We make crop sensors and sell them through farm-machinery dealers, whose customers now want field maps without hiring a pilot.
We need a battery-electric flying-wing drone for crop mapping that one person can carry, launch and recover.

1. Volume is 5,000 a year. It is a premium product, but dealers will judge it by what its spares cost.
2. It carries our multispectral camera: 59 × 41 × 28 mm, 72 g, with a clear view downward of 71° across the flight and 53° along it. The outermost lens is 19 mm from the camera's middle.
3. It also carries our sunlight sensor, 47 × 39.6 × 18.5 mm and 35 g, which must see the sky. Both run on 5 V through micro-USB. The whole payload, with mounts and leads, is 160 g.
4. One flight lasts 30 minutes and maps at least 70 hectares from 120 m, with 75% side overlap.
5. It flies its grid and lands by itself. The operator has control and a live forward picture out to 2 km.
6. The power system is rated 11.1 V and 165 W.
7. Take-off mass is at most 1.2 kg, span at most 1.3 m and length at most 650 mm.
8. It comes apart by hand, without tools. Each piece must lie in a tray of 600 × 500 mm.
9. It is thrown by hand and lands on grass or stubble. Soil must not reach the lenses or the electronics.
10. A clumsy landing should not write it off. A dealer can change a wing, the propeller, the motor or a steering drive with hand tools.
11. A control on the aircraft switches it on and off, and stops the propeller even if the computer has hung.
12. It works in air of up to 40 °C.

**Design reasoning**

**What the field asks of the aircraft**

I design for 1,080 g at take-off. Three cases size the aircraft:
- Flight: a 5 g pull-up. Each half then lifts 1.08 × 9.81 × 5 / 2 = 26 N. About 18.4 N of that acts on the removable wing, 190 mm outside its joint, which makes 3.5 N m.
- Landing: a sink of 1.5 m/s stopped in 10 mm is 1.5² / 0.02 = 112 m/s², or 11 g.
- Launch: the area is about 0.28 m². At a lift coefficient of 0.9 it flies from √(2 × 10.6 / (1.225 × 0.28 × 0.9)) = 8.3 m/s, which an arm can give.

**Decisions**

1. **Three pieces, split beside the body.** A one-piece wing of 1,150 mm cannot lie in the tray. The joints are 117 mm from the centre line, so each wing packs at about 508 × 453 mm with its rods. The body packs at about 504 × 284 mm with its blades folded.

2. **Propeller at the tail, with folding blades.** At the nose it would turn in front of the forward camera and meet the soil first. At the tail its 101 mm radius still reaches about 65 mm below the belly, so the blades fold aft on touching. Spin opens them again.

3. **Cored foam.** The foam weighs 150 g/L. Two solid wings of about 1.8 L each would weigh 540 g, half the aircraft. I use 3.2 mm skins on ribs 27 mm apart, so no wing skin spans more than 24 mm under a gripping hand. Each wing is therefore two mouldings, a lower one and an upper panel.

4. **Carbon carries the bending.** Two 3.9 mm rods, 104 mm apart, slide from each wing into 6 × 4 mm tubes that cross the body. One rod alone would see 3,500 / 5.8 mm³ = 600 MPa, which pultruded carbon bears. Two glass-filled nylon joiners tie the rods to a 5 mm tubular spar, so the foam only passes on air load. How the rods share the bending, and the joiners' stress, must still be worked out.

5. **Wings held by snap clips.** Screws would need a tool and would not let go in a crash. Two acetal loops a wing have 0.4 mm barbs on 60° ramps. I estimate that a wing goes on with 10 N, and that its four barbs press outward with 33 N in all. With friction of 0.2 to 0.3, ramps of 55° would let go at 75 to 100 N, where a firm throw may pull 78. At 60° it takes 33 × (1.73 + 0.2) / (1 − 0.2 × 1.73) = 97 N, and up to 140 with the higher friction.

6. **Steering drives stay in the body.** In the wings they would need a plug at each joint. Instead each servo sits on the hinge line and turns a channel-shaped paddle. The elevon slides into it as the wing goes on, so no cable crosses the joint.
   - Torque needed at 25°, with an assumed hinge coefficient of 0.25: 0.25 × 88 Pa × 0.029 m² × 0.07 m = 0.045 N m at 12 m/s, and 0.15 at 22 m/s.
   - The hinge, a 0.075 mm PET film, adds 0.017 N m.
   - The servo gives 0.08 N m continuously and 0.25 at its peak.

7. **Direct motor drive.** At 1,280 rpm/V and 15 A the outrunner gives 0.0075 × 15 = 0.11 N m, for an estimated 7 N of thrust. Cruise takes about 42 W, or 3.8 A from the battery, and about 0.03 N m at the shaft, against 0.08 rated. A blade of about 2.7 g pulls 0.0027 × 1,689² × 0.052 = 400 N at the unloaded 16,100 rpm of a full pack (12.6 V). That is 22 MPa on average beside its pivot hole; the peak at the hole's edge is yet to be calculated. The hub is milled aluminium, because its blade slots must hold ±0.03 mm round the brass bushes.

8. **Heavy items placed for balance.** The 210 g battery lies crosswise over the front tube, just behind the autopilot. I estimate the balance point at 254 mm behind the nose, 10 mm ahead of the neutral point, without ballast.

9. **Lenses at the top of wells.** The crop camera's lenses lie about 14 mm above the belly in a foam well that closes on its basket. The ranger and the ground camera have wells that close on a soft gasket. An ASA skid takes the slide, and a nylon tail skid takes nose-up landings to about 14°.

10. **One mast on the nose.** It is air-speed inlet, power button and status lamp. Its press reaches an on-off controller that needs no processor. Any press drops the motor's arming line, and 3 s cuts every converter.

**How the pieces are made**

- Foam bodies, wings, panels, elevons, hatch and tail cover: moulded. Skins and ribs draw from the split plane.
- Covers (ASA), frame pieces (PA6), loaded pieces (PA6-GF30), clips and rocker (acetal), autopilot case, lid and lens holder (PC-ABS), sensor holder and camera basket (ABS), mast (PC): injection moulded. At 5,000 a year the tools pay, if walls stay near 1 to 2 mm with about 0.6° of draft.
- Wing ribs, root plates, clips and joiners fit both sides, which saves tools.
- Hub: milled, drilled, broached and anodised. Hinge film, gasket and cable cover: die cut. Rocker spring: wound wire.
- Three circuit boards: reflow soldered, with their through-hole parts soldered afterwards. Then connectors, switch, sensors and cameras are masked, and the boards are sprayed with acrylic lacquer.
- Bought: carbon stock, motor, servos, battery, video processor module, fan, sensors, connectors, lid gauze, magnets and screws.

**Cables**

The battery plugs straight into the autopilot. Three motor wires and two servo leads run aft inside the body. One USB lead feeds the crop camera, and another goes on to the sunlight sensor, with slack for lifting the hatch. The antennas lie at right angles, so each fills the other's null.

**Assembly**

1. Bond the skid and antennas to the lower body.
2. Join tray, cross tubes, root plates and the motor on its mount, lay them in, and bond on the upper body.
3. Put in the servos from below, screw them down from the wing joints' side, fit the paddles, then the tail cover with its skid.
4. Bond on fairing, bezel and nose deck.
5. Build the autopilot. Thread the nose camera's flat cable through its cover, latch it, and stick the cover on. Slide the lens into the nose, and fix the autopilot with two screws.
6. Connect the leads and fit the propeller.
7. Strap in the battery, drop in the camera, close the magnetic hatch.
8. Bond each wing round its carbon frame, then push it on.

For service, one screw and two pairs of magnets release the tail cover. Motor and servos then come out downward. One screw releases each blade.

**Check against the brief**

- Volume: met by the processes. Price and spares: not costed.
- Camera view: met. The outermost ray reaches 19 + 15.2 × tan 35.5° = 29.8 mm at the skid, where the window's half width is 31.5. Along the flight, with the camera's 5.5° tilt, it reaches 7.5 + 15.2 × tan 32° = 17.0 mm of 22.
- Sunlight sensor: met, in a 22 × 42 mm opening in the top.
- Payload of 160 g: the two instruments leave 53 g for mounts and leads; to be weighed.
- 30 minutes: 30 Wh × 0.8 / 42 W = 34 minutes; to be tested.
- 70 hectares: 21.6 km at 43 m lane spacing is 93 hectares before climb and turns; to be tested.
- Automatic flight, 2 km control and picture: to be tested.
- Power: open. The motor is limited to 15 A, and 15 × 11.1 = 167 W; the other loads add up to 28 W. If your 165 W covers them too, which we must ask you, the limit must fall to about 12 A. The motor's plug is rated at the same 15 A, so its warming is to be tested.
- Mass: met. With this foam it comes to about 1,080 g of the 1,200 allowed; to be weighed.
- Span and length: met, 1,150 of 1,300 and 580 of 650 mm.
- Tray: met, as the largest piece takes 508 × 453 of 600 × 500 mm. Tool-free joints: provided by the clips; as they may hold up to 140 N, release by hand is to be tested.
- Hand launch: to be tested. The propeller turns behind the thrower's hand, so the autopilot must start it only after the throw. A firm throw may pull 78 N on a wing, and the clips' lower estimate is 97 N. If they held less than the throw, a wing could come off beside the thrower. Before release, pull tests must show that they hold well over 78 N, yet still let go to two hands or in a crash.
- Soil: wells, gasket and gauze to be tested. The fan draws bay air over the boards, so the autopilot lid's air windows have a fine plastic gauze, and the cable window in the case's floor a stick-on cover. Some air still gets in unfiltered, by the plugs' openings and the cable's 2 mm slot; against what it carries, the boards are lacquered. The forward lens stands bare, 30 mm above the belly; it needs a clear cover, which isn't in the model yet.
- Landing damage: to be tested. From about 14° nose-up the wing tips touch before the tail skid, so the autopilot must land flatter than that, or the tips need skids of their own.
- Dealer repairs: met for wing and propeller. Motor and steering drives are to be tried, because their leads must be drawn through the body.
- Stop with a hung computer: provided in the circuit; to be tested.
- 40 °C: the fan's 0.35 L/s warms by 5.5 / (0.35 × 1.13) = 14 K at 5.5 W. Processor, radio, sensors and fan take nearly all of that, so the losses of bridge and converters must be added. The gauze costs some of that air, so this is to be tested with the gauze in place.

design.py (build123d, millimetres) builds the pieces and their assembly, and ends with product, the parts list, where each made piece names the folder of its shop programs. Its other words: bodies: what moves as one, the first standing still; joins: how the copies of a body hold; joints: a tree, each at 0 in the pose drawn; holds_by: the pair that keeps a setting, or hand, or load; loose: taken away before the rest moves; stops: copies that meet at the end of a range; followers: pushed along until they touch; springs: their two ends; cables: drawn only; order: each copy with the way it comes from, and how far; show: about six seconds of the product at work; stands: false if it is held, hung or bolted down; flexes: a piece that bends as the hinge; yearly: how many are made in a year; spec: the ratings, loads, sizes and flows of such a product; drives: what moves each axis; tools: tool points with their payload; balances: it walks, flies, swims or balances; tolerances: datums, sizes and fits that matter, by piece. Part 1 of 4:

FILE: design.py
"""Flying-wing crop-mapping drone. y runs aft from the nose, x along the span (+x is the left wing), z up from the belly."""

import math
from bisect import bisect
from functools import cache
from itertools import accumulate

from build123d import *


# ---------------------------------------------------------------- outer shape
FOAM = 3.2  # skin of the foam pieces; they are cored because the shop's foam is 150 g/L and bead EPP 45
SHELL = 1.0  # wall of the plastic covers
BELLY_EXTRA = 0.2  # more foam on the belly, so that its long flat fills
ROOT = 117  # wing joint, from the centre line
SEAM = 0.3  # gap between neighbouring covers
NOSE_Y, NOSE_Z, LENS_TILT = 6, 30, 22  # middle of the nose face, which looks down as the lens does
TAIL_Y = 403

# Wing section: share of the chord, height above and depth below the chord line at the root.
AIRFOIL = [(0, 0, 0), (0.01, 6, 5), (0.03, 11, 8), (0.06, 15, 10.5), (0.12, 19.5, 13), (0.2, 22, 14.5), (0.3, 22, 15),
           (0.4, 20, 14.5), (0.5, 16.5, 14), (0.65, 9.5, 12), (0.78, 4, 9), (0.9, 2, 5), (1, 1.5, 1.5)]
EDGE = 1.5  # half the trailing edge
# Wing rows: leading edge x, y, z; trailing edge x, y, z; roll; share of the root's upper and lower height.
WING = [(110, 115, 17.8, 110, 428, 36, 0, 1.01, 1.01), (310, 246, 24, 310, 483, 42, 0, 0.72, 0.72),
        (510, 377, 30.5, 510, 538, 48.5, 0, 0.43, 0.43), (528, 389, 31.5, 530, 542, 49.5, 5, 0.39, 0.39),
        (540, 398, 35, 544, 545, 54, 32, 0.32, 0.33), (547, 406, 44, 553, 548, 62, 62, 0.22, 0.27),
        (551, 413, 56, 558, 552, 73, 75, 0.16, 0.21), (565, 447, 118, 573, 572, 121, 76, 0.12, 0.13)]
ROOT_NOSE, ROOT_TAIL = (120, 18), (430, 36.2)  # y, z of the chord's ends at the wing joint

# The body's leading edge, from the middle of the nose face out past the wing joint: x, y, z.
LEADING_EDGE = [(0, 6, 30), (24, 6, 30), (30, 14, 29.5), (35, 31, 28.5), (44, 54, 26), (60, 77, 23), (80, 95, 20.5), (100, 109, 19),
                (ROOT, *ROOT_NOSE), (135, 133, 18), (146, 150, 19), (150, 190, 20)]
# Hump rows: y, z of the crown, half width, and how hollow the flanks are (0.5 is an ellipse; more is a bell that runs out gently into the wing).
HUMP = [(6, 54, 40, 0.5), (14, 62, 50, 0.5), (31, 71, 54, 0.52), (54, 78.5, 58, 0.58), (78, 82.5, 64, 0.72), (110, 85.5, 82, 1.2),
        (150, 86.5, 105, 2.2), (200, 84, 114, 2.9), (245, 78.5, 114, 3.7), (295, 71, 106, 4.5), (345, 64.5, 82, 4.6), (375, 58.5, 52, 3.3),
        (386, 56, 39, 2.6), (TAIL_Y, 50, 25, 2.3)]
# Belly rows, likewise from the keel.
BELLY = [(6, 6, 40, 0.5), (14, 1.5, 50, 0.5), (31, 1, 54, 0.52), (54, 1, 58, 0.58), (78, 1, 64, 0.72), (110, 1, 78, 1), (150, 1, 88, 1.25),
         (200, 2, 90, 1.4), (245, 4, 86, 1.45), (295, 7.5, 75, 1.45), (345, 11, 57, 1.3), (375, 14, 44, 1.5), (386, 15.5, 37, 1.7), (TAIL_Y, 23, 25, 2.2)]
BLEND = 3  # how tightly the hump runs into the wing
CHORD_END = [(0, 390, 35), (60, 390, 35), (95, 414, 36), (ROOT, *ROOT_TAIL), (150, 432, 36.5)]  # x, y, z
# Each rear shoulder is one flat that rises out of the wing's top to a pointed corner: that corner, and the flat's rise aft and outward.
SHOULDER, SHOULDER_RISE, SHOULDER_DIHEDRAL = (101, 382, 44.3), 3.6, 2
SHOULDER_FROM, SHOULDER_CREASE = 250, 1.2  # it lies under the wing's top at this y, and the crease between them is eased over this height
# The underside swells round each servo: its share across the span, and how far it moves along y
SWELL_X = [(0, 0), (45, 0), (80, 0.95), (98, 1), (150, 1)]
SWELL_Y = [(0, 0), (300, 0), (345, -4), (366, -5.2), (388, 5), (TAIL_Y, 5)]
TAIL_SWEEP, TAIL_RAMP = 6, 40  # the underside rises to the trailing edge: that edge's sweep, and the angle of the rise


def curve(rows, at):
    """The row at `at` (first column) on smooth curves that pass through the rows and never overshoot them."""
    k = min(max(bisect([r[0] for r in rows], at) - 1, 0), len(rows) - 2)
    a, b = rows[k], rows[k + 1]
    h = b[0] - a[0]
    t = min(max((at - a[0]) / h, 0), 1)

    def slope(i, c):
        p, q = ((rows[j + 1][c] - rows[j][c]) / (rows[j + 1][0] - rows[j][0]) for j in (max(i - 1, 0), min(i, len(rows) - 2)))
        return 2 * p * q / (p + q) if p * q > 0 else 0

    return [(1 + 2 * t) * (1 - t) ** 2 * a[c] + t * (1 - t) ** 2 * h * slope(k, c) + t * t * (3 - 2 * t) * b[c]
            + t * t * (t - 1) * h * slope(k + 1, c) for c in range(1, len(a))]


def steps(a, b, count):
    return [a + (b - a) * k / count for k in range(count + 1)]


def spaced(points, count):
    """Points at even steps along a run of points."""
    run = [0, *accumulate(math.dist(a, b) for a, b in zip(points, points[1:]))]
    spots = [(min(bisect(run, s), len(run) - 1) - 1, s) for s in steps(0, run[-1], count)]
    return [tuple(u + (v - u) * (s - run[i]) / (run[i + 1] - run[i]) for u, v in zip(points[i], points[i + 1])) for i, s in spots]


def spline(points, **more):
    return Edge.make_spline([Vector(p) for p in points], parameters=list(range(len(points))), **more)


def closed(*runs):
    """An outline of splines through the runs of points, joined by straight lines."""
    lines = [Edge.make_line(a[-1], b[0]) for a, b in zip(runs, (*runs[1:], runs[0]))]
    return Wire([e for run, line in zip(runs, lines) for e in (spline(run), line)])


AIRFOIL_BY_ROOT = [(math.sqrt(t), up, down) for t, up, down in AIRFOIL]


def airfoil(share, upper=1.0, lower=1.0):
    """Height above and depth below the chord line."""
    share = min(max(share, 0), 1)
    up, down = curve(AIRFOIL_BY_ROOT, math.sqrt(share))
    keep = EDGE * share ** 0.5
    return keep + (up - keep) * upper, keep + (down - keep) * lower


def shoulder_z(x, y):
    return SHOULDER[2] + (y - SHOULDER[1]) * math.tan(math.radians(SHOULDER_RISE)) + (x - SHOULDER[0]) * math.tan(math.radians(SHOULDER_DIHEDRAL))


def wing_heights(x, y):
    """The wing's part of the body, with the shoulder: z of its middle."""
    (nose, nose_z), (tail, tail_z) = curve(LEADING_EDGE, x), curve(CHORD_END, x)
    share = min(max((y - nose) / (tail - nose), 0), 1)
    up, down = airfoil(share)
    step = shoulder_z(x, y) - nose_z - share * (tail_z - nose_z) - up
    top = (max(step, 0) + max(SHOULDER_CREASE - abs(step), 0) ** 2 / (4 * SHOULDER_CREASE)) * (y > SHOULDER_FROM)
    under = curve(SWELL_X, x)[0] * curve(SWELL_Y, y)[0]
    lift = (top + under) / 2
    return nose_z + share * (tail_z - nose_z) + lift, up + top - lift, down - under + lift


@cache
def half_width(y):
    inside, outside = LEADING_EDGE[1][0], LEADING_EDGE[-1][0]
    for _ in range(30):
        x = (inside + outside) / 2
        inside, outside = (x, outside) if curve(LEADING_EDGE, x)[0] < y else (inside, x)
    return outside


@cache
def hump_rows(y):
    """For hump and belly: half width, hollowness, and what they add to the wing on the centre line."""
    mid, *wing = wing_heights(0, y)
    return [((wide ** -10 + half_width(y) ** -10) ** -0.1, hollow, max(abs(z - mid) ** BLEND - w ** BLEND, 0))
            for (z, wide, hollow), w in zip((curve(HUMP, y), curve(BELLY, y)), wing)]


def body_heights(x, y):
    """z of the body's top and underside: wing and hump, run together."""
    x = abs(x)
    mid, up, down = wing_heights(x, y)
    edge = SHOULDER[1] + (x - SHOULDER[0]) * math.tan(math.radians(TAIL_SWEEP))
    wing = up, min(down, (edge - y) * math.tan(math.radians(TAIL_RAMP)) + EDGE)
    stub = math.sqrt(max(1 - (max(x - ROOT - 3, 0) / (LEADING_EDGE[-1][0] - ROOT - 3)) ** 2, 0))
    bells = [tall * max(1 - (x / wide) ** 2, 0) ** (hollow * BLEND) for wide, hollow, tall in hump_rows(y)]
    return [mid + way * stub * (bell + max(w, 0) ** BLEND) ** (1 / BLEND) for way, bell, w in zip((1, -1), bells, wing)]


def leaned(x, y, z):
    """The sections near the nose lean with its face."""
    return Vector(x, y + (NOSE_Z - z) * math.tan(math.radians(LENS_TILT)) * max(1 - (y - NOSE_Y) / 90, 0) ** 2, z)


@cache
def body_ring(y, count=22):
    """A section's points, from the keel round the left side to the crown and back."""
    xs = [half_width(y) * math.sin(t) for t in steps(0, math.pi / 2, 120)]
    zs = [body_heights(x, y) for x in xs]
    half = spaced([(x, z[1]) for x, z in zip(xs, zs)], count) + spaced([(x, z[0]) for x, z in zip(xs, zs)][::-1], count)[1:]
    return [leaned(x, y, z) for x, z in half + [(-x, z) for x, z in half[-2:0:-1]]]


BODY_STATIONS = [6, 9.5, 14, 19.5, 26, 33, 41, 49, 57, 65, 73, 81, 88, 95, 102, 109, 116, 124, 133, 144, 157, 172, 190, 210, 231,
                 252, 273, 293, 312, 329, 344, 357, 368, 378, 386, 393, 398.5, TAIL_Y]
NOSE_WAY = Vector(0, -math.cos(math.radians(LENS_TILT)), -math.sin(math.radians(LENS_TILT)))


@cache
def body_skin(proud=0.0, rear=320):
    """The centre body, with stubs that run on past the wing joints; proud: a cover's face, so far outside the foam, which ends ahead of `rear`."""
    wires, stations = [], [y for y in BODY_STATIONS if y < rear or not proud]
    for y in stations:
        ring = body_ring(y)
        if proud:
            normals = [(b - a).cross(ring[(k + 1) % len(ring)] - ring[k - 1]).normalized() for k, (a, b) in enumerate(zip(ring, body_ring(y + 2)))]
            square = NOSE_WAY if y == stations[0] else Vector(0, 1, 0) if y == stations[-1] else Vector()
            ring = [p + (n - square * n.dot(square)) * proud
                    + (square * proud if y == stations[0] else Vector()) for p, n in zip(ring, normals)]
        wires.append(Wire([Edge.make_spline(ring, periodic=True, parameters=list(range(len(ring) + 1)))]))
    return Solid.make_loft(wires)


@cache
def wing_rows():
    run = [0, *accumulate(math.dist(a[:3], b[:3]) for a, b in zip(WING, WING[1:]))]
    rows = [(s, *r) for s, r in zip(run, WING)]
    marks = [*steps(0, run[2] - 88, 13), *(run[2] - d for d in (62, 40, 22, 9)), *steps(run[2], run[-1], 15)]
    return [curve(rows, s) for s in marks]


def wing_point(row, share, height):
    nose, tail, roll = Vector(row[:3]), Vector(row[3:6]), math.radians(row[6])
    return nose + (tail - nose) * share + Vector(-math.sin(roll), 0, math.cos(roll)) * height


SHARES = [(k / 15) ** 2 for k in range(16)]


@cache
def wing_skin():
    """The left wing with its elevon and winglet."""
    wires = []
    for row in wing_rows():
        top = [wing_point(row, t, airfoil(t, *row[7:])[0]) for t in SHARES]
        under = [wing_point(row, t, -airfoil(t, *row[7:])[1]) for t in SHARES]
        wires.append(closed(top[::-1] + under[1:]))
    return Solid.make_loft(wires)


# ---------------------------------------------------------------- datums and plain shapes
HINGE_Y, HINGE_Z = 358, 31.8  # where the hinge line crosses the wing joint
SPLIT_TILT, HINGE_SWEEP = 5.5, 15
# The foam halves meet on this plane; rods, spars, hinges and the motor's axis lie in it. Its axes are x, v (aft) and w (up).
SPLIT = Plane((0, HINGE_Y, HINGE_Z), (1, 0, 0), (0, -math.sin(math.radians(SPLIT_TILT)), math.cos(math.radians(SPLIT_TILT))))
HINGE = Plane(SPLIT.location * Pos(ROOT, 0, 0) * Rot(0, 0, HINGE_SWEEP))  # u out along the left hinge, v aft, w up
SPLIT_KINK = 170  # ahead of this y the split rises with the leading edge
FLIP = Plane.YZ
SIDES = (1, -1)
DRAFT = 0.6


def split_z(y):
    return HINGE_Z + (y - HINGE_Y) * math.tan(math.radians(SPLIT_TILT))


def outline(*runs):
    """A closed outline: a list of points is a smooth curve, a single point a corner."""
    runs = [r if isinstance(r, list) else [r] for r in runs]
    curves = [Edge.make_spline([Vector(p) for p in r]) for r in runs if len(r) > 1]
    lines = [Edge.make_line(a[-1], b[0]) for a, b in zip(runs, (*runs[1:], runs[0])) if a[-1] != b[0]]
    return Face(Wire(curves + lines))


def both_sides(*runs):
    """The runs of the left half of an outline, followed by their mirror image."""
    flip = lambda r: [(-x, y) for x, y in r[::-1]] if isinstance(r, list) else (-r[0], r[1])
    return *runs, *(flip(r) for r in runs[::-1] if isinstance(r, list) or r[0])


def prism(face, low, high, at=Plane.XY):
    return Solid.extrude(at * face.moved(Pos(0, 0, low)), at.z_dir * (high - low))


def block(x0, x1, y0, y1, z0, z1, at=Plane.XY):
    return at * Solid.make_box(x1 - x0, y1 - y0, z1 - z0, Plane((x0, y0, z0)))


def rod(a, b, d, at=Plane.XY):
    a, b = Vector(a), Vector(b)
    return at * Solid.make_cylinder(d / 2, (b - a).length, Plane(a, z_dir=b - a))


def across(points, x0, x1, at=Plane.XY):
    """A side profile (y, z) drawn along x."""
    return at * Solid.extrude(Face(Wire.make_polygon([(x0, y, z) for y, z in points])), (x1 - x0, 0, 0))


def box_corners(x0, x1, y0, y1):
    return [(x0, y0), (x1, y0), (x1, y1), (x0, y1)]


def rect(x0, x1, y0, y1, r=0.0):
    face = Face(Wire.make_polygon(box_corners(x0, x1, y0, y1)))
    return face.fillet_2d(r, face.vertices()) if r else face


def taper(face, base, tip, angle=DRAFT, at=Plane.XY):
    """The face at height `base`, drawn to height `tip` with draft; a negative angle widens it."""
    slim = face.outer_wire().offset_2d(-abs(tip - base) * math.tan(math.radians(angle)), kind=Kind.INTERSECTION)
    return at * Solid.make_loft([face.outer_wire().moved(Pos(0, 0, base)), slim.moved(Pos(0, 0, tip))], ruled=True)


def peg(x, y, d, base, tip, angle=DRAFT, at=Plane.XY):
    """A round boss or core pin with draft, of diameter d at its base."""
    long = abs(tip - base)
    return at * Solid.make_cone(d / 2, d / 2 - long * math.tan(math.radians(angle)), long, Plane((x, y, base), z_dir=(0, 0, tip - base)))


def beside(points, gap):
    """The run of points moved to its left by gap."""
    ways = [Vector(b) - Vector(a) for a, b in zip([points[0], *points[:-1]], [*points[1:], points[-1]])]
    return [(x - gap * w.Y / w.length, y + gap * w.X / w.length) for (x, y), w in zip(points, ways)]


@cache
def below_split():
    front = [(-40, NOSE_Z), *((y, z) for x, y, z in LEADING_EDGE[2:9:2])]
    return across([*front, (SPLIT_KINK, split_z(SPLIT_KINK)), (640, split_z(640)), (640, -60), (-40, -60)], -640, 640)


def other_hand(piece):
    with BuildPart() as part:
        add(piece)
        mirror(about=FLIP, mode=Mode.REPLACE)
    return part.part


# ---------------------------------------------------------------- wings
WING_ROOT = ROOT + SEAM
PANEL_EDGE = [(476, 373), (498, 391), (513, 414), (521, 442), (523, 470)]  # the upper moulding's rounded outer end
PANEL_START = (110, 135.5)
WING_RIBS, RIB_THICK = range(146, 480, 27), 3.2  # no skin spans more than 24, so the wing bears a hand's grip anywhere
RIB_FLANGE, RIB_POST, RIB_BAY = 3, 5.5, 27  # the ribs' windows: foam left along each skin and between them, and their largest pitch
PANEL_WALL, PANEL_LIP, HINGE_WALL = 5, 7, 9  # the upper moulding's front wall and how deep it is bonded; the wall along the hinge
ROOT_WALL = 4.7
ROD_V, ROD_D = (-172, -68), 3.9  # joining rods, ground 0.1 under the cross tubes' bore
SPAR, SPAR_D = ((136, ROD_V[0]), (475, 52)), 5  # x, v where its line crosses the front rod, and of its tip
SPAR_SWEEP = math.degrees(math.atan2(SPAR[1][1] - SPAR[0][1], SPAR[1][0] - SPAR[0][0]))
SPAR_KNEE = (SPAR[0][0] + (ROD_V[1] - ROD_V[0]) / math.tan(math.radians(SPAR_SWEEP)), ROD_V[1])  # where it crosses the rear rod's line
# Two joiners tie the spar and both rods into one frame, so that no bending load passes through the foam
JOINER_WALL, JOINER_THROUGH, JOINER_SOCKET, JOINER_BUTT = 1.1, (-6, 15), (9.5, 25), 10  # its two bores and the end of what is plugged in, from their crossing
ROOT_JOINER, KNEE_JOINER = Pos(*SPAR[0]), Pos(*SPAR_KNEE) * Rot(0, 0, SPAR_SWEEP + 180) * Rot(180, 0, 0)  # on the split's axes
ROD_X = ((67, SPAR[0][0] + JOINER_THROUGH[1]), (82, round(SPAR_KNEE[0] - JOINER_BUTT)))  # where the front and the rear rod begin and end
SPAR_LONG = round(math.dist(*SPAR) - JOINER_BUTT - 1)
CLIP_V = (-150, -90)
JOINT_V = sum(ROD_V) / 2
PLATE_LONG, PLATE_UP, PLATE_DOWN, PLATE_THICK = 122, 10, 5, 1.2
SLEEVE_D, SLEEVE_LONG = 6.6, 12
CLIP_THICK, CLIP_WAIST, CLIP_NECK, CLIP_EYE, CLIP_HEAD = 4, 6.2, 7.3, 7.5, 10.8
CLIP_SLOT, CLIP_TUNNEL = 7.6, 3.5  # the root plate's slot: its width and depth
CLIP_BARB, CLIP_RAMP = 0.4, 60  # each barb catches so far behind the slot, on a ramp of this angle
CLIP_ROOT, CLIP_KEY = 11, 1.5  # the legs begin so far inside the wing; behind them a key and a head of this length each
CLIP_SEAT = CLIP_ROOT + CLIP_KEY
CLIP_WIDE, TUNNEL_WALL = CLIP_SLOT + 2 * CLIP_BARB, 1.1
HINGE_GAP, STRIP_WIDE, STRIP_THICK = 0.7, 16, 0.075  # at full throw the film is strained 1.2% and takes 17 N mm of the servo's 250
STRIP_U = (30, 410)
ELEVON_THROW = 25
ELEVON_ROOT = [(2, -2), (5.5, 12), (12, 26), (28, 47), (49, 63), (72, 70)]  # u, v
ELEVON_END, ELEVON_GAP, ELEVON_CORNER = 523, 1.5, 22
TIP_CORNER = [(524, 480), (525, 512), (527.5, 533), (531, 541), (537, 545)]  # the wing tip rounds away from the elevon
VENT_D, VENT_DEEP, VENT_PITCH = 3, 0.3, 50  # the marks of the mould's steam vents on the elevon's top
VENT_ROWS = [(0.35, 147), (0.85, 247)]  # share of the elevon's chord, and x of the first mark
WEDGE_TOP, WEDGE_UNDER = (4.2, -0.082), (-8.8, 0.062)  # the elevon's faces under its stiffener: w at the hinge, slope
STIFFENER_WALL, STIFFENER_WIDE = 1.1, 7
JAW_U, JAW_V = 27, (3.5, 9, 21)  # the paddle's reach; where its upper and lower jaw begin, and where they end


def wing_row(x):
    return curve([(r[0], *r) for r in wing_rows()[:18]], x)


def wing_faces(x, y):
    """z of the wing's top and underside."""
    row = wing_row(x)
    share = (y - row[1]) / (row[4] - row[1])
    up, down = airfoil(share, *row[7:])
    return wing_point(row, share, up).Z, wing_point(row, share, -down).Z


def panel_y(x):
    return PANEL_START[1] + (x - PANEL_START[0]) * (PANEL_EDGE[0][1] - PANEL_START[1]) / (PANEL_EDGE[0][0] - PANEL_START[0])


def hinge_y(x):
    return HINGE_Y + (x - ROOT) * math.tan(math.radians(HINGE_SWEEP))


def room_ends(x):
    """y of the front and the rear of the wing's cells."""
    return panel_y(x) + PANEL_WALL + max(x - 440, 0) / 5, hinge_y(x) - HINGE_WALL


@cache
def wing_room():
    """The room between the wing's skins."""
    wires = []
    for x in steps(112, 496, 6):
        row = wing_row(x)
        front, rear = ((y - row[1]) / (row[4] - row[1]) for y in room_ends(x))
        shares = [t * t for t in steps(front ** 0.5, rear ** 0.5, 9)]
        roof = [wing_point(row, t, airfoil(t, *row[7:])[0] - FOAM - 0.25 * (k < 2)) for k, t in enumerate(shares)]
        floor = [wing_point(row, t, FOAM - airfoil(t, *row[7:])[1]) for t in shares]
        wires.append(closed(roof[::-1], floor))
    return Solid.make_loft(wires)


def rib_windows(x, ends, held, faces):
    """The windows of the rib at x, between its ends and the rods that it holds (y of each). Each is widest at the split, so that it draws"""
    windows, posts = [], [ends[0], *(y + side * TUBE_D / 2 for y in sorted(held) for side in (-1, 1)), ends[1]]
    for a, b in zip(posts[::2], posts[1::2]):
        marks = steps(a, b, max(math.ceil((b - a) / RIB_BAY), 1))
        for front, rear in zip(marks, marks[1:]):
            sides = []
            for y, inward in ((front + RIB_POST / 2, 0.1), (rear - RIB_POST / 2, -0.1)):
                (top, under), middle = faces(x, y), split_z(y)
                top, under = max(top - FOAM - RIB_FLANGE, middle + 0.8), min(under + FOAM + RIB_FLANGE, middle - 0.8)
                sides.append([(y + inward * abs(z - middle), z) for z in (under, middle, top)])
            if rear - front > 2.5 * RIB_POST and all(side[2][1] - side[0][1] > 3 for side in sides):
                windows.append(across(sides[0] + sides[1][::-1], x - RIB_THICK, x + RIB_THICK))
    return windows


def wing_web(x):
    """A foam rib, with a post at the spar and at each rod that it holds"""
    spar = SPAR[0][1] + (x - SPAR[0][0]) * math.tan(math.radians(SPAR_SWEEP))
    held = [SPLIT.from_local_coords((x, v, 0)).Y for v in (spar, *(v for v, (_, end) in zip(ROD_V, ROD_X) if x < end))]
    web, windows = block(x - RIB_THICK / 2, x + RIB_THICK / 2, 100, 500, 0, 60), rib_windows(x, room_ends(x), held, wing_faces)
    return web.cut(*windows) if windows else web


def under_lip(grow=0.0):
    """Between the ribs, the upper moulding's front wall is only a lip"""
    xs = [WING_ROOT + ROOT_WALL - RIB_THICK / 2, *WING_RIBS[:-2]]
    rim = lambda x: Wire.make_polygon([(x, panel_y(x) + y, z) for y, z in box_corners(-1, PANEL_WALL + 1, 0, wing_faces(x, panel_y(x))[0] - PANEL_LIP + grow)])
    return [Solid.make_loft([rim(a + RIB_THICK / 2 - grow), rim(b - RIB_THICK / 2 + grow)], ruled=True) for a, b in zip(xs, xs[1:])]


def joint_plate(grow=0.0):
    """The outline (v, w) of the plates on both sides of the wing joint."""
    with BuildSketch() as plate:
        with Locations((0, (PLATE_UP - PLATE_DOWN) / 2)):
            Rectangle(PLATE_LONG + 2 * grow, PLATE_UP + PLATE_DOWN + 2 * grow)
        fillet(plate.vertices().group_by(Axis.Y)[-1], 8)
        fillet(plate.vertices().group_by(Axis.Y)[0], 2)
    return plate.face()


def joint_face(x, way):
    """The plane of a joint plate's face at x, with its z toward `way` (+1 or -1) along x."""
    return Plane(SPLIT.from_local_coords((x, JOINT_V, 0)), SPLIT.y_dir * way, (way, 0, 0))


def along_branch(start, end, d):
    way = Vector(1, 0, 0).rotate(Axis.Z, SPAR_SWEEP)
    return rod(way * start, way * end, d)


def joiner_sleeves(through, branch, grow=0.0):
    """The outside of a joiner: a sleeve along x, and one that branches off it."""
    wall = JOINER_WALL + grow
    return [rod((JOINER_THROUGH[0] - grow, 0, 0), (JOINER_THROUGH[1] + grow, 0, 0), through + 2 * wall), along_branch(0, JOINER_SOCKET[1] + grow, branch + 2 * wall)]


@cache
def wing_pockets():
    """What is cored out of both wing mouldings: the cells between the ribs, and the seats of rib, clips, rods, joiners and spar."""
    with BuildPart() as pockets:
        add(wing_room())
        add([block(100, WING_ROOT + ROOT_WALL, 100, 400, 0, 60), *(wing_web(x) for x in WING_RIBS)], mode=Mode.SUBTRACT)
        head = WING_ROOT + CLIP_SEAT + CLIP_KEY  # a post behind each clip's head takes the push as the wing goes on
        add([block(head, head + RIB_THICK, y - CLIP_HEAD / 2, y + CLIP_HEAD / 2, 0, 60) for y in (SPLIT.from_local_coords((0, v, 0)).Y for v in CLIP_V)], mode=Mode.SUBTRACT)
        add([SPLIT * (at * sleeve) for at, sizes in ((ROOT_JOINER, (ROD_D, SPAR_D)), (KNEE_JOINER, (SPAR_D, ROD_D))) for sleeve in joiner_sleeves(*sizes, 0.05)])
        add(prism(joint_plate(0.05), -1, PLATE_THICK, joint_face(WING_ROOT, 1)))
        for v, (_, end) in zip(ROD_V, ROD_X):
            add([rod((ROOT, v, 0), (WING_ROOT + SLEEVE_LONG + 0.5, v, 0), SLEEVE_D + 0.1, SPLIT), rod((ROOT, v, 0), (end + 0.5, v, 0), ROD_D + 0.1, SPLIT)])
        wide, high = CLIP_WIDE / 2 + TUNNEL_WALL + 0.3, CLIP_THICK / 2 + TUNNEL_WALL + 0.3
        add([block(ROOT, WING_ROOT + ROOT_WALL + 1, v - wide, v + wide, -high, high, SPLIT) for v in CLIP_V])
        add(rod((*SPAR[0], 0), (*SPAR[1], 0), SPAR_D + 0.1, SPLIT))
    return pockets.part


def panel_plan():
    return outline(PANEL_START, PANEL_EDGE, (PANEL_START[0], PANEL_EDGE[-1][1]))


def elevon_bay():
    """What is cut from the wing behind the hinge line: a vee above the strip, and a steep face under it."""
    lean = math.tan(math.radians(ELEVON_THROW / 2 + 1))
    vee = across([(-HINGE_GAP, 0), (-HINGE_GAP - 20 * lean, 20), (140, 20), (140, -20), (-HINGE_GAP - 1, -20)], -30, 480, HINGE)
    return vee & block(0, ELEVON_END + ELEVON_GAP, 0, 700, -50, 100)


def strip_seat():
    return block(STRIP_U[0] - 0.5, STRIP_U[1] + 0.5, -STRIP_WIDE / 2, 1, -STRIP_THICK, 0, HINGE)


@cache
def make_left_wing_panel():
    """The upper wing moulding; it closes the cells and traps rods, spar and hinge strip. A cored wing needs two mouldings"""
    with BuildPart() as panel:
        add(wing_skin())
        add(prism(panel_plan(), 0, 70) & block(WING_ROOT, 600, 0, 600, 0, 70), mode=Mode.INTERSECT)
        add(below_split(), mode=Mode.SUBTRACT)
        add(elevon_bay(), mode=Mode.SUBTRACT)
        add(wing_pockets(), mode=Mode.SUBTRACT)
        add(under_lip(), mode=Mode.SUBTRACT)
    return panel.part


@cache
def make_left_wing():
    """The lower wing moulding, with the leading edge and the winglet."""
    with BuildPart() as wing:
        add(wing_skin())
        add(block(0, WING_ROOT, 0, 600, -10, 70), mode=Mode.SUBTRACT)
        add(prism(panel_plan(), 0, 70) - below_split(), mode=Mode.SUBTRACT)
        add(elevon_bay(), mode=Mode.SUBTRACT)
        add(wing_pockets(), mode=Mode.SUBTRACT)
        add([strip_seat(), prism(outline(TIP_CORNER, (ELEVON_END, TIP_CORNER[-1][1] + 5)), 0, 70)], mode=Mode.SUBTRACT)
    return wing.part


def wedge(grow, flare=0.0):
    """The elevon's root as a wedge, grown on both faces; flare opens it along the hinge."""
    (top, fall), (under, rise), ends = WEDGE_TOP, WEDGE_UNDER, []
    for u in (-20, 90):
        out = grow + (u - ELEVON_ROOT[1][0]) * math.tan(math.radians(flare))
        ends.append(Wire.make_polygon([(u, v, top + fall * v + out) for v in (-10, 80)] + [(u, v, under + rise * v - out) for v in (80, -10)]))
    return Solid.make_loft(ends, ruled=True)


def elevon_root(gap):
    """All that lies outboard of the elevon's rounded root, moved inboard by gap."""
    edge = beside(ELEVON_ROOT, gap)
    return prism(outline(edge, (edge[-1][0] + 30, edge[-1][1] + 5), (480, 120), (480, edge[0][1])), -30, 30)


def stiffener_edge():
    """The outboard edge of the stiffener's flanges: a pad under the paddle, then a narrow band."""
    band = beside(ELEVON_ROOT, -STIFFENER_WIDE)[2:]
    return (JAW_U, -5), (JAW_U, JAW_V[1]), band, (band[-1][0] - 4, 90)


def stiffener_band():
    return prism(outline((-10, -5), *stiffener_edge(), (-10, 90)), -30, 30)


def stiffener_front():
    """What lies ahead of the stiffener; its lower flange begins further aft, clear of the wing."""
    return across([(-60, 40), (JAW_V[0], 40), (JAW_V[0], 0), (JAW_V[1], 0), (JAW_V[1], -40), (-60, -40)], -80, 160)


def vent_mark(part, x):
    row = wing_row(x)
    hinge = (hinge_y(x) - row[1]) / (row[4] - row[1])
    share = hinge + (1 - hinge) * part
    at = wing_point(row, share, airfoil(share, *row[7:])[0])
    return peg(at.X, at.Y, VENT_D, at.Z - VENT_DEEP, at.Z + 1, -10)


@cache
def make_left_elevon():
    """The hinge is a bonded strip under the front lip, since the shop's foam can't be moulded to a 1 mm web"""
    lean = math.tan(math.radians(ELEVON_THROW / 2 + 1))
    lip = across([(HINGE_GAP, 0), (HINGE_GAP + 20 * lean, 20), (140, 20), (140, -20), (STRIP_WIDE / 2 + 1.5, -20), (STRIP_WIDE / 2 + 0.3, 0)], -30, 480, HINGE)
    corner = wing_rows()[17][4] + 3
    tip = outline((0, 300), (ELEVON_END, 300), [(ELEVON_END, corner - ELEVON_CORNER), (ELEVON_END - 4.5, corner - 8), (ELEVON_END - ELEVON_CORNER, corner - 4)], (0, corner - 4))
    with BuildPart() as elevon:
        add(wing_skin())
        add(lip & prism(tip, 0, 70) & (HINGE * elevon_root(0)), mode=Mode.INTERSECT)
        add(HINGE * (stiffener_band() - wedge(0)), mode=Mode.SUBTRACT)
        add([vent_mark(part, x) for part, first in VENT_ROWS for x in range(first, ELEVON_END, VENT_PITCH)], mode=Mode.SUBTRACT)
    return elevon.part


@cache
def make_left_stiffener():
    """A channel round the elevon's root that takes the paddle's load; built on the hinge's axes."""
    with BuildPart() as stiffener:
        add(wedge(STIFFENER_WALL))
        add(elevon_root(STIFFENER_WALL), mode=Mode.INTERSECT)
        add(stiffener_band(), mode=Mode.INTERSECT)
        add(wedge(0) & elevon_root(0), mode=Mode.SUBTRACT)
        add(stiffener_front(), mode=Mode.SUBTRACT)
    return stiffener.part


def make_right_wing_panel():
    return other_hand(make_left_wing_panel())


def make_right_wing():
    return other_hand(make_left_wing())


def make_right_elevon():
    return other_hand(make_left_elevon())


def make_right_stiffener():
    return other_hand(make_left_stiffener())


# ---------------------------------------------------------------- wing joint
TUBE_D, TUBE_BORE, TUBE_LONG = 6, 4, 231  # cross tubes
TUBE_SLEEVE_D = 8.6
LEAD_IN = 0.5
EYE_LONG, EYE_WALL, EYE_X, CLIP_SLIT = 11, 1, -11.5, 4
RIB_SLOT = (44, 8)  # lightens the wing rib between its clips
ROD_AT, CLIP_AT = ([(v - JOINT_V, 0) for v in places] for places in (ROD_V, CLIP_V))


def clip_slot(v, wide, grow=0.0):
    return rect(v - wide / 2 - grow, v + wide / 2 + grow, -CLIP_THICK / 2 - 0.15 - grow, CLIP_THICK / 2 + 0.15 + grow)


def make_wing_rib():
    """Closes the wing's root, and holds its two rods; each clip's head bears on the end of a tunnel in which its legs are free to bend."""
    with BuildPart() as rib:
        add(prism(joint_plate(), 0, PLATE_THICK))
        add([peg(v, 0, SLEEVE_D, PLATE_THICK, SLEEVE_LONG) for v, _ in ROD_AT])
        add([peg(v, 0, ROD_D + 0.05, 0, SLEEVE_LONG, -DRAFT) for v, _ in ROD_AT], mode=Mode.SUBTRACT)
        for v, _ in CLIP_AT:
            add(taper(clip_slot(v, CLIP_WIDE, TUNNEL_WALL + 0.1), PLATE_THICK, CLIP_SEAT))
            add(taper(clip_slot(v, CLIP_WIDE + 0.1), CLIP_SEAT, 0, -DRAFT), mode=Mode.SUBTRACT)
        with BuildSketch(), Locations((0, (PLATE_UP - PLATE_DOWN) / 2)):
            SlotOverall(*RIB_SLOT)
        extrude(amount=PLATE_THICK, mode=Mode.SUBTRACT)
    return rib.part


def make_root_plate():
    """The body's side of the joint: two rod holes in front of the cross tubes, and two slots for the clips."""
    with BuildPart() as plate:
        add(prism(joint_plate(), 0, PLATE_THICK))
        for v, _ in ROD_AT:
            add(peg(v, 0, TUBE_SLEEVE_D, PLATE_THICK, SLEEVE_LONG))
            add([peg(v, 0, TUBE_D + 0.05, PLATE_THICK, SLEEVE_LONG, -DRAFT), rod((v, 0, 0), (v, 0, PLATE_THICK), TUBE_BORE + 0.1),
                 peg(v, 0, TUBE_BORE + 0.1 + 2 * LEAD_IN, 0, LEAD_IN, 45)], mode=Mode.SUBTRACT)
        for v, _ in CLIP_AT:
            add(taper(clip_slot(v, CLIP_SLOT, TUNNEL_WALL + 0.2), PLATE_THICK, CLIP_TUNNEL))
            add([taper(clip_slot(v, CLIP_SLOT), CLIP_TUNNEL, 0, -DRAFT), taper(clip_slot(v, CLIP_SLOT, 0.7), 0, 1.2, 30)], mode=Mode.SUBTRACT)
    return plate.part


def make_wing_clip():
    """A loop whose two barbs spring open behind the root plate's slot, strained 1.2% as they pass.
    By estimate a wing goes on with 10 N and holds 97 to 140 N, where a firm throw pulls 78; pull tests must show this, and that a crash or both hands still pull it off."""
    run = lambda wide: -SEAM - CLIP_TUNNEL - (wide - CLIP_SLOT) / 2 / math.tan(math.radians(CLIP_RAMP))
    foot, crest = (run(CLIP_NECK), CLIP_NECK / 2), (run(CLIP_WIDE), CLIP_WIDE / 2)
    with BuildPart() as clip:
        with BuildSketch() as loop:
            add(outline((CLIP_ROOT, 0), (CLIP_ROOT, CLIP_WAIST / 2), (2, CLIP_WAIST / 2), foot, crest, (crest[0] - 0.3, crest[1]), (EYE_X, CLIP_EYE / 2), (EYE_X, 0)))
            fillet([v for v in loop.vertices() if math.dist((v.X, v.Y), foot) < 0.01], 0.4)
            mirror(about=Plane.XZ)
            add([rect(CLIP_ROOT, CLIP_SEAT, -CLIP_WIDE / 2, CLIP_WIDE / 2), rect(CLIP_SEAT, CLIP_SEAT + CLIP_KEY, -CLIP_HEAD / 2, CLIP_HEAD / 2)])
            with Locations((EYE_X, 0)):
                Ellipse(EYE_LONG / 2, CLIP_EYE / 2)
            with BuildSketch(mode=Mode.SUBTRACT) as hole:
                with Locations((EYE_X, 0)):
                    Ellipse(EYE_LONG / 2 - EYE_WALL, CLIP_EYE / 2 - EYE_WALL)
                with Locations(((EYE_X + CLIP_ROOT) / 2, 0)):
                    SlotOverall(CLIP_ROOT - EYE_X, CLIP_SLIT)
                fillet([v for v in hole.vertices() if EYE_X + 1 < v.X < 0], 5)
        extrude(amount=CLIP_THICK / 2, both=True)
    return clip.part


def joiner_bores(through, branch):
    """The straight bore is 0.1 over its rod, for the glue; the branch's is 0.05 over at its bottom and widens with draft. The straight one is open by turns above and below, so that it needs no slide."""
    half, marks, mouth = through / 2 + 0.05, steps(*JOINER_THROUGH, 3), Plane(Rot(0, 0, SPAR_SWEEP) * Plane.YZ.location)
    bays = [rod((a, 0, 0), (b, 0, 0), 2 * half) + block(a, b, -half, half, *sorted((0, side * through))) for a, b, side in zip(marks, marks[1:], (1, -1, 1))]
    return *bays, peg(0, 0, branch + 0.05, *JOINER_SOCKET, -DRAFT, mouth)


def joiner(through, branch):
    with BuildPart() as fork:
        add(joiner_sleeves(through, branch))
        add(joiner_bores(through, branch), mode=Mode.SUBTRACT)
    return fork.part


def make_root_joiner():
    """Sits on the front rod, and takes the spar's root."""
    return joiner(ROD_D, SPAR_D)


def make_knee_joiner():
    """Sits on the spar, and takes the rear rod's tip."""
    return joiner(SPAR_D, ROD_D)


def carbon(d, long, bore=0.0):
    """Pultruded rod or tube, along z from 0."""
    with BuildPart() as stock:
        Cylinder(d / 2, long, align=(Align.CENTER, Align.CENTER, Align.MIN))
        chamfer(stock.edges().filter_by(GeomType.CIRCLE), 0.4)
        if bore:
            Hole(bore / 2)
    return stock.part


def make_front_rod():
    return carbon(ROD_D, ROD_X[0][1] - ROD_X[0][0])


def make_rear_rod():
    return carbon(ROD_D, ROD_X[1][1] - ROD_X[1][0])


def make_wing_spar():
    return carbon(SPAR_D, SPAR_LONG, SPAR_D - 1.5)


def make_cross_tube():
    return carbon(TUBE_D, TUBE_LONG, TUBE_BORE)


def make_hinge_strip():
    with BuildPart() as strip:
        add(prism(rect(0, STRIP_U[1] - STRIP_U[0], -STRIP_WIDE / 2, STRIP_WIDE / 2, 1), -STRIP_THICK, 0))
    return strip.part


# ---------------------------------------------------------------- elevon drive
SERVO_LONG, SERVO_WIDE, SERVO_UP, SERVO_DOWN, SERVO_AXIS = 22.8, 12.2, 6.8, 15.9, 6.1  # micro servo case
SERVO_EARS, SERVO_EAR_THICK, SERVO_HOLES, SERVO_COLLAR = 32.3, 2.5, 27.8, 4
SERVO_MID = SERVO_AXIS - SERVO_LONG / 2
SERVO_SCREWS = [SERVO_MID + side * SERVO_HOLES / 2 for side in SIDES]
SPLINE_D, SPLINE_TEETH, SPLINE_LONG = 4.8, 21, 3  # the micro servos' 21-tooth spline
SPLINE_TOP_U = -5
SERVO_U = SPLINE_TOP_U - SPLINE_LONG - SERVO_COLLAR - SERVO_UP  # the underside of its ears
SERVO = Plane((SERVO_U, 0, 0), (0, 1, 0), (1, 0, 0))  # on the hinge's axes
CRADLE_LONG, CRADLE_HIGH, CRADLE_DEEP = 33, 15, 8
PILOT, SERVO_PILOT = 1.7, 1.6  # for the 2.2 and the 2 mm tapping screws
DRIVER_WAY = 4.4  # a channel for a screwdriver to each of the servo's ears
PADDLE_HUB_D, PADDLE_HUB_U, PADDLE_FLOOR, JAW_THICK = 8, (-7.5, -1.5), 1.4, 2
PADDLE_BACK = [(-3.2, JAW_V[0] - 1), (-3.2, 7), (2.8, 14), (6, JAW_V[2])]  # u, v
# A web as high as the channel ties it to the hub. It thickens aft, along the wing's root, and leaves a hollow before the elevon
PADDLE_WEB = [(-2, 3.2), (JAW_V[0], 7.1), (9, 6.7), (JAW_V[1], -10.9), (6.5, -10.9), (0, -3.4)]  # v, w
PADDLE_FACE = [(-1.5, -4), (-1.3, -2), (-0.5, 1.2), (0.9, 2.6), (0.9, 7), (4, 10.4)]  # u, v
PADDLE_FORK = [(16, JAW_V[2] - 0.4), (17.5, 18), (9.5, 14.5), (23, 11), (26, 9), (JAW_U, 6.5), (JAW_U, JAW_V[0] + 0.5)]
PADDLE_ROUND = 0.8  # in the notch between each jaw's two fingers


def spline_section(grow=0.0):
    radii = (SPLINE_D / 2 + grow, SPLINE_D / 2 - 0.25 + grow)
    return outline(*(tuple(Vector(radii[k % 2], 0).rotate(Axis.Z, 180 * k / SPLINE_TEETH))[:2] for k in range(2 * SPLINE_TEETH)))


def make_servo_case():
    with BuildPart() as case:
        add(prism(rect(SERVO_AXIS - SERVO_LONG, SERVO_AXIS, -SERVO_WIDE / 2, SERVO_WIDE / 2, 0.6), -SERVO_DOWN, SERVO_UP))
        add(prism(rect(SERVO_MID - SERVO_EARS / 2, SERVO_MID + SERVO_EARS / 2, -SERVO_WIDE / 2, SERVO_WIDE / 2, 1), 0, SERVO_EAR_THICK))
        add([rod((x, 0, SERVO_UP), (x, 0, SERVO_UP + SERVO_COLLAR), d) for x, d in ((0, 11.6), (-6.6, 5.6))])
        add([rod((x, 0, -1), (x, 0, SERVO_UP), 2.1) for x in SERVO_SCREWS], mode=Mode.SUBTRACT)
        with Locations((0, 0, SERVO_UP + SERVO_COLLAR)):
            Hole(SPLINE_D / 2 + 0.03, 5)
    return case.part


def make_servo_output():
    collar = SERVO_UP + SERVO_COLLAR
    with BuildPart() as output:
        add([rod((0, 0, collar - 5), (0, 0, collar + 0.3), SPLINE_D), prism(spline_section(), collar + 0.3, collar + SPLINE_LONG)])
        with Locations((0, 0, collar + SPLINE_LONG)):
            Hole(1, 5)
    return output.part


def make_servo_cradle():
    """A bridge, bonded into the upper body, that the servo's ears are screwed to; the servo comes out toward the belly"""
    with BuildPart() as cradle:
        add(taper(rect(SERVO_MID - CRADLE_LONG / 2, SERVO_MID + CRADLE_LONG / 2, -CRADLE_HIGH / 2, CRADLE_HIGH / 2, 1.5), 0, -CRADLE_DEEP))
        add(taper(rect(SERVO_AXIS - SERVO_LONG - 0.25, SERVO_AXIS + 0.25, -CRADLE_HIGH, SERVO_WIDE / 2 + 0.2), 0, -CRADLE_DEEP, DRAFT), mode=Mode.SUBTRACT)
        add([rod((x, 0, 0), (x, 0, -CRADLE_DEEP), SERVO_PILOT) for x in SERVO_SCREWS], mode=Mode.SUBTRACT)
        add([taper(rect(x - 1.2, x + 1.2, side * 4.2 - 2, side * 4.2 + 2, 0.5), -CRADLE_DEEP, -1.2) for x in SERVO_SCREWS for side in SIDES], mode=Mode.SUBTRACT)
    return cradle.part


@cache
def make_left_paddle():
    """A channel on the servo's spline; the elevon slides into it as the wing is pushed on. Built on the hinge's axes.
    The servo's stall gives 19 MPa in it, and a knock of 30 N along the flight on a jaw's tip 82, of the 110 that it bears."""
    back = PADDLE_BACK[0][0]
    plan = outline(*PADDLE_BACK, *PADDLE_FORK, (JAW_U / 2, PADDLE_BACK[0][1]))
    plan = plan.fillet_2d(PADDLE_ROUND, [plan.vertices().sort_by_distance(PADDLE_FORK[2])[0]])
    slant = [Wire.make_polygon([(u, v + k, w) for v, w in ((-9, 20), (JAW_V[0] + 1, 20), (PADDLE_BACK[0][1], 0), (JAW_V[1] + 4, -20), (-9, -20))]) for u, k in ((-10, 0), (40, 0.6))]
    hollow = elevon_root(STIFFENER_WALL + 0.1) + prism(outline(*PADDLE_FACE, (PADDLE_FACE[-1][0], PADDLE_FACE[0][1])), -30, 30)
    web = taper(outline(*PADDLE_WEB), back, PADDLE_FACE[-1][0], at=Plane.YZ) & prism(outline((back, PADDLE_FACE[0][1]), *PADDLE_BACK[1:3], *PADDLE_FACE[::-1]), -30, 30)
    with BuildPart() as paddle:
        add(wedge(STIFFENER_WALL + JAW_THICK, -DRAFT))
        add(prism(plan, -20, 20), mode=Mode.INTERSECT)
        add(wedge(STIFFENER_WALL - 0.04, DRAFT) & hollow, mode=Mode.SUBTRACT)
        add(Solid.make_loft(slant, ruled=True), mode=Mode.SUBTRACT)
        add([web, *(peg(0, 0, PADDLE_HUB_D, back, u, at=Plane.YZ) for u in PADDLE_HUB_U)])
        add([prism(spline_section(), PADDLE_HUB_U[0], SPLINE_TOP_U, Plane.YZ), rod((-9, 0, 0), (0, 0, 0), 2.2),
             peg(0, 0, 4.3, SPLINE_TOP_U + PADDLE_FLOOR, 3, -DRAFT, Plane.YZ)], mode=Mode.SUBTRACT)
    return paddle.part


def make_right_paddle():
    return other_hand(make_left_paddle())


# ---------------------------------------------------------------- motor and folding propeller
MOTOR = Plane(SPLIT.origin, (1, 0, 0), SPLIT.y_dir)  # z aft along the shaft, from the motor's base; y points down
MOTOR_D, MOTOR_LONG, MOTOR_BASE = 28, 25, 5
MOTOR_HOLES = [(8, 0), (-8, 0), (0, 9.5), (0, -9.5)]  # the 16 x 19 M3 cross of 28 mm outrunners
MOUNT_THICK, MOUNT_SOCKET, MOUNT_SPOKE, MOUNT_WALL = 2, 14, 7, 1.1

# Cooling air comes from the bay, passes between the mount's spokes and round the bell, and is drawn out under the tail by the propeller
AIRWAY_D, OUTLET_WIDE = (36, 32), 16  # above and below the split
FOOT_D, FOOT_Y, FOOT_V = 5.6, (13, 19.3), -MOUNT_THICK / 2  # the boss under the mount that the tail skid is screwed to
TAIL_ROD_X, TAIL_ROD_V = 17, (ROD_V[1] + TUBE_D / 2, -MOUNT_THICK)  # they butt on the rear cross tube
ADAPTER_D, SHAFT_FLATS, SHAFT_D, SHAFT_END = 10, 6, 5, 65
HUB_Z, HUB_THICK, HUB_WIDE, HUB_SLOT = 50, 8, 10, 4.5
PIVOT_R, PIVOT_D, PIVOT_Z = 14, 2, HUB_Z + HUB_THICK / 2
HEEL = 3.7  # half the blade root's height; its square heel and its flat back stop on the slot's floor
BLADE_PLAY, BUSH_D = 0.2, 3  # each blade swings on a bush that its screw clamps between the hub's cheeks
SLOT_BAND = 0.03  # plus or minus, on the slot's width
BUSH_LONG = HUB_SLOT - 0.05  # it slips into the anodised slot, and the screw draws the cheeks onto it
SLOT_FLOOR = PIVOT_R - HEEL - 0.06
RELIEF_WIDE, RELIEF_DEEP = 2.5, 0.7  # a groove in each slot's floor clears the stub of the blade's gate
# Blade rows: distance from the pivot, width, pitch angle, thickness. 203 across, 150 of pitch.
BLADE = [(5.5, 3.8, 0, 6), (12, 7.5, 30, 4), (22, 13, 33, 3), (36, 18, 26, 2.4), (52, 18.5, 20, 2), (68, 15, 16, 1.6), (80, 10, 14, 1.3), (87.5, 4, 13, 1.1)]
CAP_D, CAP_FRONT, CAP_DOME, CAP_WALL = 20, 48.5, 11.5, 1.1  # its rim runs 2.3 clear of the foam tail
PROP_ANGLE = -75


def make_motor_base():
    with BuildPart() as base:
        add([rod((0, 0, 0), (0, 0, MOTOR_BASE), MOTOR_D - 2.4), rod((0, 0, 0), (0, 0, MOTOR_LONG - 4), 8)])
        add([rod((x, y, 0), (x, y, 4), 3) for x, y in MOTOR_HOLES], mode=Mode.SUBTRACT)
        Hole(1.63)  # the bore of its two ball bearings
    return base.part


def make_motor_windings():
    with BuildPart() as stator:
        with BuildSketch(Plane.XY.offset(MOTOR_BASE + 2)):
            Circle(6)
            with PolarLocations(8, 12):
                Rectangle(6, 2.8)
            Circle(4, mode=Mode.SUBTRACT)
        extrude(amount=12)
    return stator.part


def make_motor_bell():
    with BuildPart() as bell:
        add(rod((0, 0, MOTOR_BASE + 0.5), (0, 0, MOTOR_LONG), MOTOR_D))
        chamfer(bell.edges().sort_by(Axis.Z)[-1], 2)
        add(rod((0, 0, 0), (0, 0, MOTOR_LONG - 3.9), MOTOR_D - 4.5), mode=Mode.SUBTRACT)
        with PolarLocations(8.5, 6):
            Hole(2)
        add([rod((0, 0, 0.5), (0, 0, MOTOR_LONG), 3.2), rod((0, 0, MOTOR_LONG), (0, 0, HUB_Z), ADAPTER_D), rod((0, 0, HUB_Z), (0, 0, SHAFT_END), SHAFT_D)])
        with BuildSketch(Plane.XY.offset(HUB_Z)):
            RegularPolygon((SHAFT_FLATS - 0.05) / 2, 6, major_radius=False)
        extrude(amount=HUB_THICK - 1)
        with Locations((0, 0, SHAFT_END)):
            Hole(1, 5)
    return bell.part


def foot_pilot():
    return peg(0, FOOT_V, PILOT + 0.1, -FOOT_Y[0] - 0.6, -FOOT_Y[1], -DRAFT, Plane.XZ)


def make_motor_mount():
    """An open cross on the two tail rods, with a hood that is bonded into the upper body and a foot for the tail skid"""
    hood = AIRWAY_D[0]
    with BuildPart() as mount:
        with BuildSketch(Plane.XY.offset(-MOUNT_THICK)):
            Circle(MOUNT_SPOKE)
            SlotCenterToCenter(2 * TAIL_ROD_X, MOUNT_SPOKE)
            add(rect(-MOUNT_SPOKE / 2, MOUNT_SPOKE / 2, MOUNT_WALL / 2 - hood / 2, FOOT_Y[0] + 2))
            Circle(3.5, mode=Mode.SUBTRACT)
            with Locations(*MOTOR_HOLES):
                Circle(1.6, mode=Mode.SUBTRACT)
        extrude(amount=MOUNT_THICK)
        add((peg(0, 0, hood, 0, -MOUNT_SOCKET) - peg(0, 0, hood - 2 * MOUNT_WALL - 0.3, 0, -MOUNT_SOCKET, -DRAFT)) & block(-hood, hood, -hood, 0, -hood, 0))
        add([peg(side * TAIL_ROD_X, 0, SLEEVE_D + 0.2, -MOUNT_THICK, -MOUNT_SOCKET) for side in SIDES])
        add([peg(side * TAIL_ROD_X, 0, ROD_D + 0.05, -MOUNT_THICK, -MOUNT_SOCKET, -DRAFT) for side in SIDES], mode=Mode.SUBTRACT)
        add(rod((0, FOOT_Y[0], FOOT_V), (0, FOOT_Y[1], FOOT_V), FOOT_D))
        add(foot_pilot(), mode=Mode.SUBTRACT)
    return mount.part


def make_tail_rod():
    return carbon(ROD_D, TAIL_ROD_V[1] - TAIL_ROD_V[0])


def make_hub():
    """A yoke on the motor's hexagon. Each pivot screw passes one cheek and is tapped into the other, from opposite sides for balance."""
    with BuildPart() as hub:
        with BuildSketch(Plane.XZ):
            SlotCenterToCenter(2 * PIVOT_R, HUB_THICK)
        extrude(amount=HUB_WIDE / 2, both=True)
        with Locations(*[(side * (SLOT_FLOOR + 5), 0) for side in SIDES]):
            Box(10, HUB_SLOT, 2 * HUB_THICK, mode=Mode.SUBTRACT)
            Box(10 + 2 * RELIEF_DEEP, RELIEF_WIDE, 2 * HUB_THICK, mode=Mode.SUBTRACT)
        for side in SIDES:
            add([rod((side * PIVOT_R, -HUB_WIDE, 0), (side * PIVOT_R, HUB_WIDE, 0), PIVOT_D),
                 rod((side * PIVOT_R, 0, 0), (side * PIVOT_R, side * HUB_WIDE, 0), PIVOT_D + 0.1)], mode=Mode.SUBTRACT)
        with BuildSketch():
            RegularPolygon(SHAFT_FLATS / 2, 6, major_radius=False)
        extrude(amount=HUB_THICK, both=True, mode=Mode.SUBTRACT)
    return hub.part


def blade_chord(x, y):
    """z of the blade's chord; the leading edge lies at +y and forward."""
    return -y * math.tan(math.radians(curve(BLADE, x)[1])) - min(max(x - BLADE[0][0], 0) / 10, 1)


BLADE_STATIONS = steps(BLADE[0][0], BLADE[-1][0], 20)


def make_blade():
    """x runs out from the pivot, y along it, z aft."""
    sections, half = [], (HUB_SLOT - BLADE_PLAY) / 2
    for x in BLADE_STATIONS:
        wide, _, thick = curve(BLADE, x)
        faces = [[(x, e * wide / 2, blade_chord(x, e * wide / 2) + side * (0.3 + (thick / 2 - 0.3) * (1 - e * e) * (1 + 0.4 * e))) for e in steps(side, -side, 8)] for side in SIDES]
        sections.append(closed(*faces))
    with BuildPart() as blade:
        with BuildSketch(Plane.XZ) as root:
            add(rect(-HEEL, BLADE[0][0] + 3, -HEEL, HEEL))
            fillet(root.vertices().group_by(Axis.X)[0].sort_by(Axis.Y)[-1], HEEL - 0.05)
            chamfer(root.vertices().group_by(Axis.X)[-1], 2)
        extrude(amount=half, both=True)
        add(across([(half, 0), (half - 0.05, HEEL + 1), (0.05 - half, HEEL + 1), (-half, 0), (0.05 - half, -HEEL - 1), (half - 0.05, -HEEL - 1)], -9, 12), mode=Mode.INTERSECT)
        add(Solid.make_loft(sections))
        add(rod((0, -5, 0), (0, 5, 0), BUSH_D + 0.2), mode=Mode.SUBTRACT)
    return blade.part


def cap_form(inset):
    seat, r = HUB_Z + HUB_THICK, CAP_D / 2 - inset
    with BuildPart() as form:
        with BuildSketch(Plane.XZ):
            dome = [((r - 0.2) * math.cos(t), seat + (CAP_DOME - inset) * math.sin(t)) for t in steps(0, 1.35, 6)]
            add(outline((0, CAP_FRONT), (r, CAP_FRONT), dome, (0, dome[-1][1])))
        revolve(axis=Axis.Z)
    return form.part


def make_cap():
    """A spinner over the nut, keyed by its notches on the hub and screwed to the shaft's end."""
    notch = HUB_WIDE / 2 + 0.1
    with BuildPart() as cap:
        add(cap_form(0))
        add(cap_form(CAP_WALL) - peg(0, 0, 7, SHAFT_END + 6, SHAFT_END), mode=Mode.SUBTRACT)
        add(across([(notch + 0.2, CAP_FRONT), (notch, HUB_Z + HUB_THICK + 0.2), (-notch, HUB_Z + HUB_THICK + 0.2), (-notch - 0.2, CAP_FRONT)], -CAP_D, CAP_D), mode=Mode.SUBTRACT)
        add([rod((0, 0, SHAFT_END), (0, 0, SHAFT_END + 2), 2.2), peg(0, 0, 4.3, SHAFT_END + 1.2, SHAFT_END + 6, -DRAFT)], mode=Mode.SUBTRACT)
    return cap.part


# ---------------------------------------------------------------- centre body
NOSE = Plane((0, NOSE_Y, NOSE_Z), (1, 0, 0), NOSE_WAY)  # z along the lens, forward; y up
BEZEL_D, BEZEL_HOLE, BEZEL_RING, BEZEL_FLANGE = 41, 22.6, 27.5, 45
BODY_CORNER, BODY_ROUND = SHOULDER[:2], 1.5
SHOULDER_EDGE = [(-4, -14), (-4, 6)]  # u, v on the hinge's axes: it passes the paddle's hub, and then runs straight to the corner
TAIL_EDGE = [BODY_CORNER, (80, 380), (58, 377.5), (40, 378), (26, 384), (18, 395), (13, TAIL_Y + 0.5)]
LOWER_EDGE = [(150, 371), (98, 371), (70, 364), (63, 349), (43, 349), (34, 366), (21, 371), (21, 420)]  # the lower half stops where the trailing edge gets thin
COVER_Y, TAIL_MAGNET = 326, (32, -6)  # behind this y the lower half is a cover over motor and servos; x, v of its magnets
STUB_WIDE, STUB_ROOM = 5, 0.8  # pockets in the foam take the gate stubs of root plates, servo cradles and motor mount
BODY_RIB_X, BODY_RIB_Y = 76, (172, 305)
HATCH_EDGE = [(21, 47), (30, 62), (40, 76), (53, 93), (62, 108), (64, 124), (59.5, 165), (55, 205), (49.5, 240), (41, 280), (36, 295), (24, 302)]
SEAT_Z, SEAT_FRONT, BAY_REAR_X = 42, 88, 29  # the hatch's seat; half width of the opening at its rear
BAY_EDGE = [(20, 44), (34, 66), (43, 90), (44, 130), (54.5, 163), (54.5, 206), (47.5, 243), (33, 255), (33, 263), (BAY_REAR_X, 266), (BAY_REAR_X, 304)]
NOSE_ROOM = (16.5, 16, 42), (12, 16, 48)  # half width, floor and roof of the lens's way
NOTCH_Y, NOTCH_R, NOTCH_FLARE, NOTCH_LONG = 31.1, 4.6, 9, 19  # the vee round the mast: middle and radius of its round tip, and how each side opens aft
DECK_SEAM = 0.6  # ahead of the deck; it takes the stub of the deck's gate
MAGNET_D, MAGNET_THICK = 8, 2  # four pairs hold 42 N; suction at 22 m/s, with the camera at -2 g, pulls 10 N
MAGNETS = [(side * x, y) for x, y in ((53, 120), (35, 274)) for side in SIDES]
FINGER_D, HATCH_LEAN = 26, 0.25
FAIRING_TOP = [(0, 15), (10, 15.5), (19, 17.5), (27, 24), (31, 30)]
FAIRING_SIDE = [(-30, 55), (20, 55), (64, 47.5), (88, 43.5), (140, 43.5)]  # y, z of the seam along the nose's flanks
CHIN, DECK_CORNER = (24, 27), (45.5, 59)
FAIRING_EDGE = [(37, 64), (56, 88), (75, 112), (92, 127), (105, 135), (113, 136), (ROOT, 131)]
STRIPE_EDGE = [(39.5, 76), (34.5, 106), (30, 150), (27, 210), (25.5, 286)]
SCOOP_Y, SCOOP_X, SCOOP_Z = (124, 156), (8.5, 13.5), (88, 81.5)  # the ramp's two ends
SPRUE_FLAT = 0.08  # off the hatch shell's crown, where its sprue is cut flush
SENSOR_LONG, SENSOR_WIDE, SENSOR_HIGH = 47, 39.6, 18.5
SENSOR = Plane(Pos(0, 265, 79) * Rot(-6.5, 0, 0))  # the middle of the sunlight sensor's window
WINDOW_WIDE, WINDOW_LONG, PAD_X, PAD_Y = 22, 42, 16, (-27, 28)
CAMERA_WIDE, CAMERA_LONG, CAMERA_HIGH = 59, 41, 28
CAMERA_V, CAMERA_W = -121.5, -3  # its middle, and its underside: the lenses lie 14 above the keel, out of the stubble
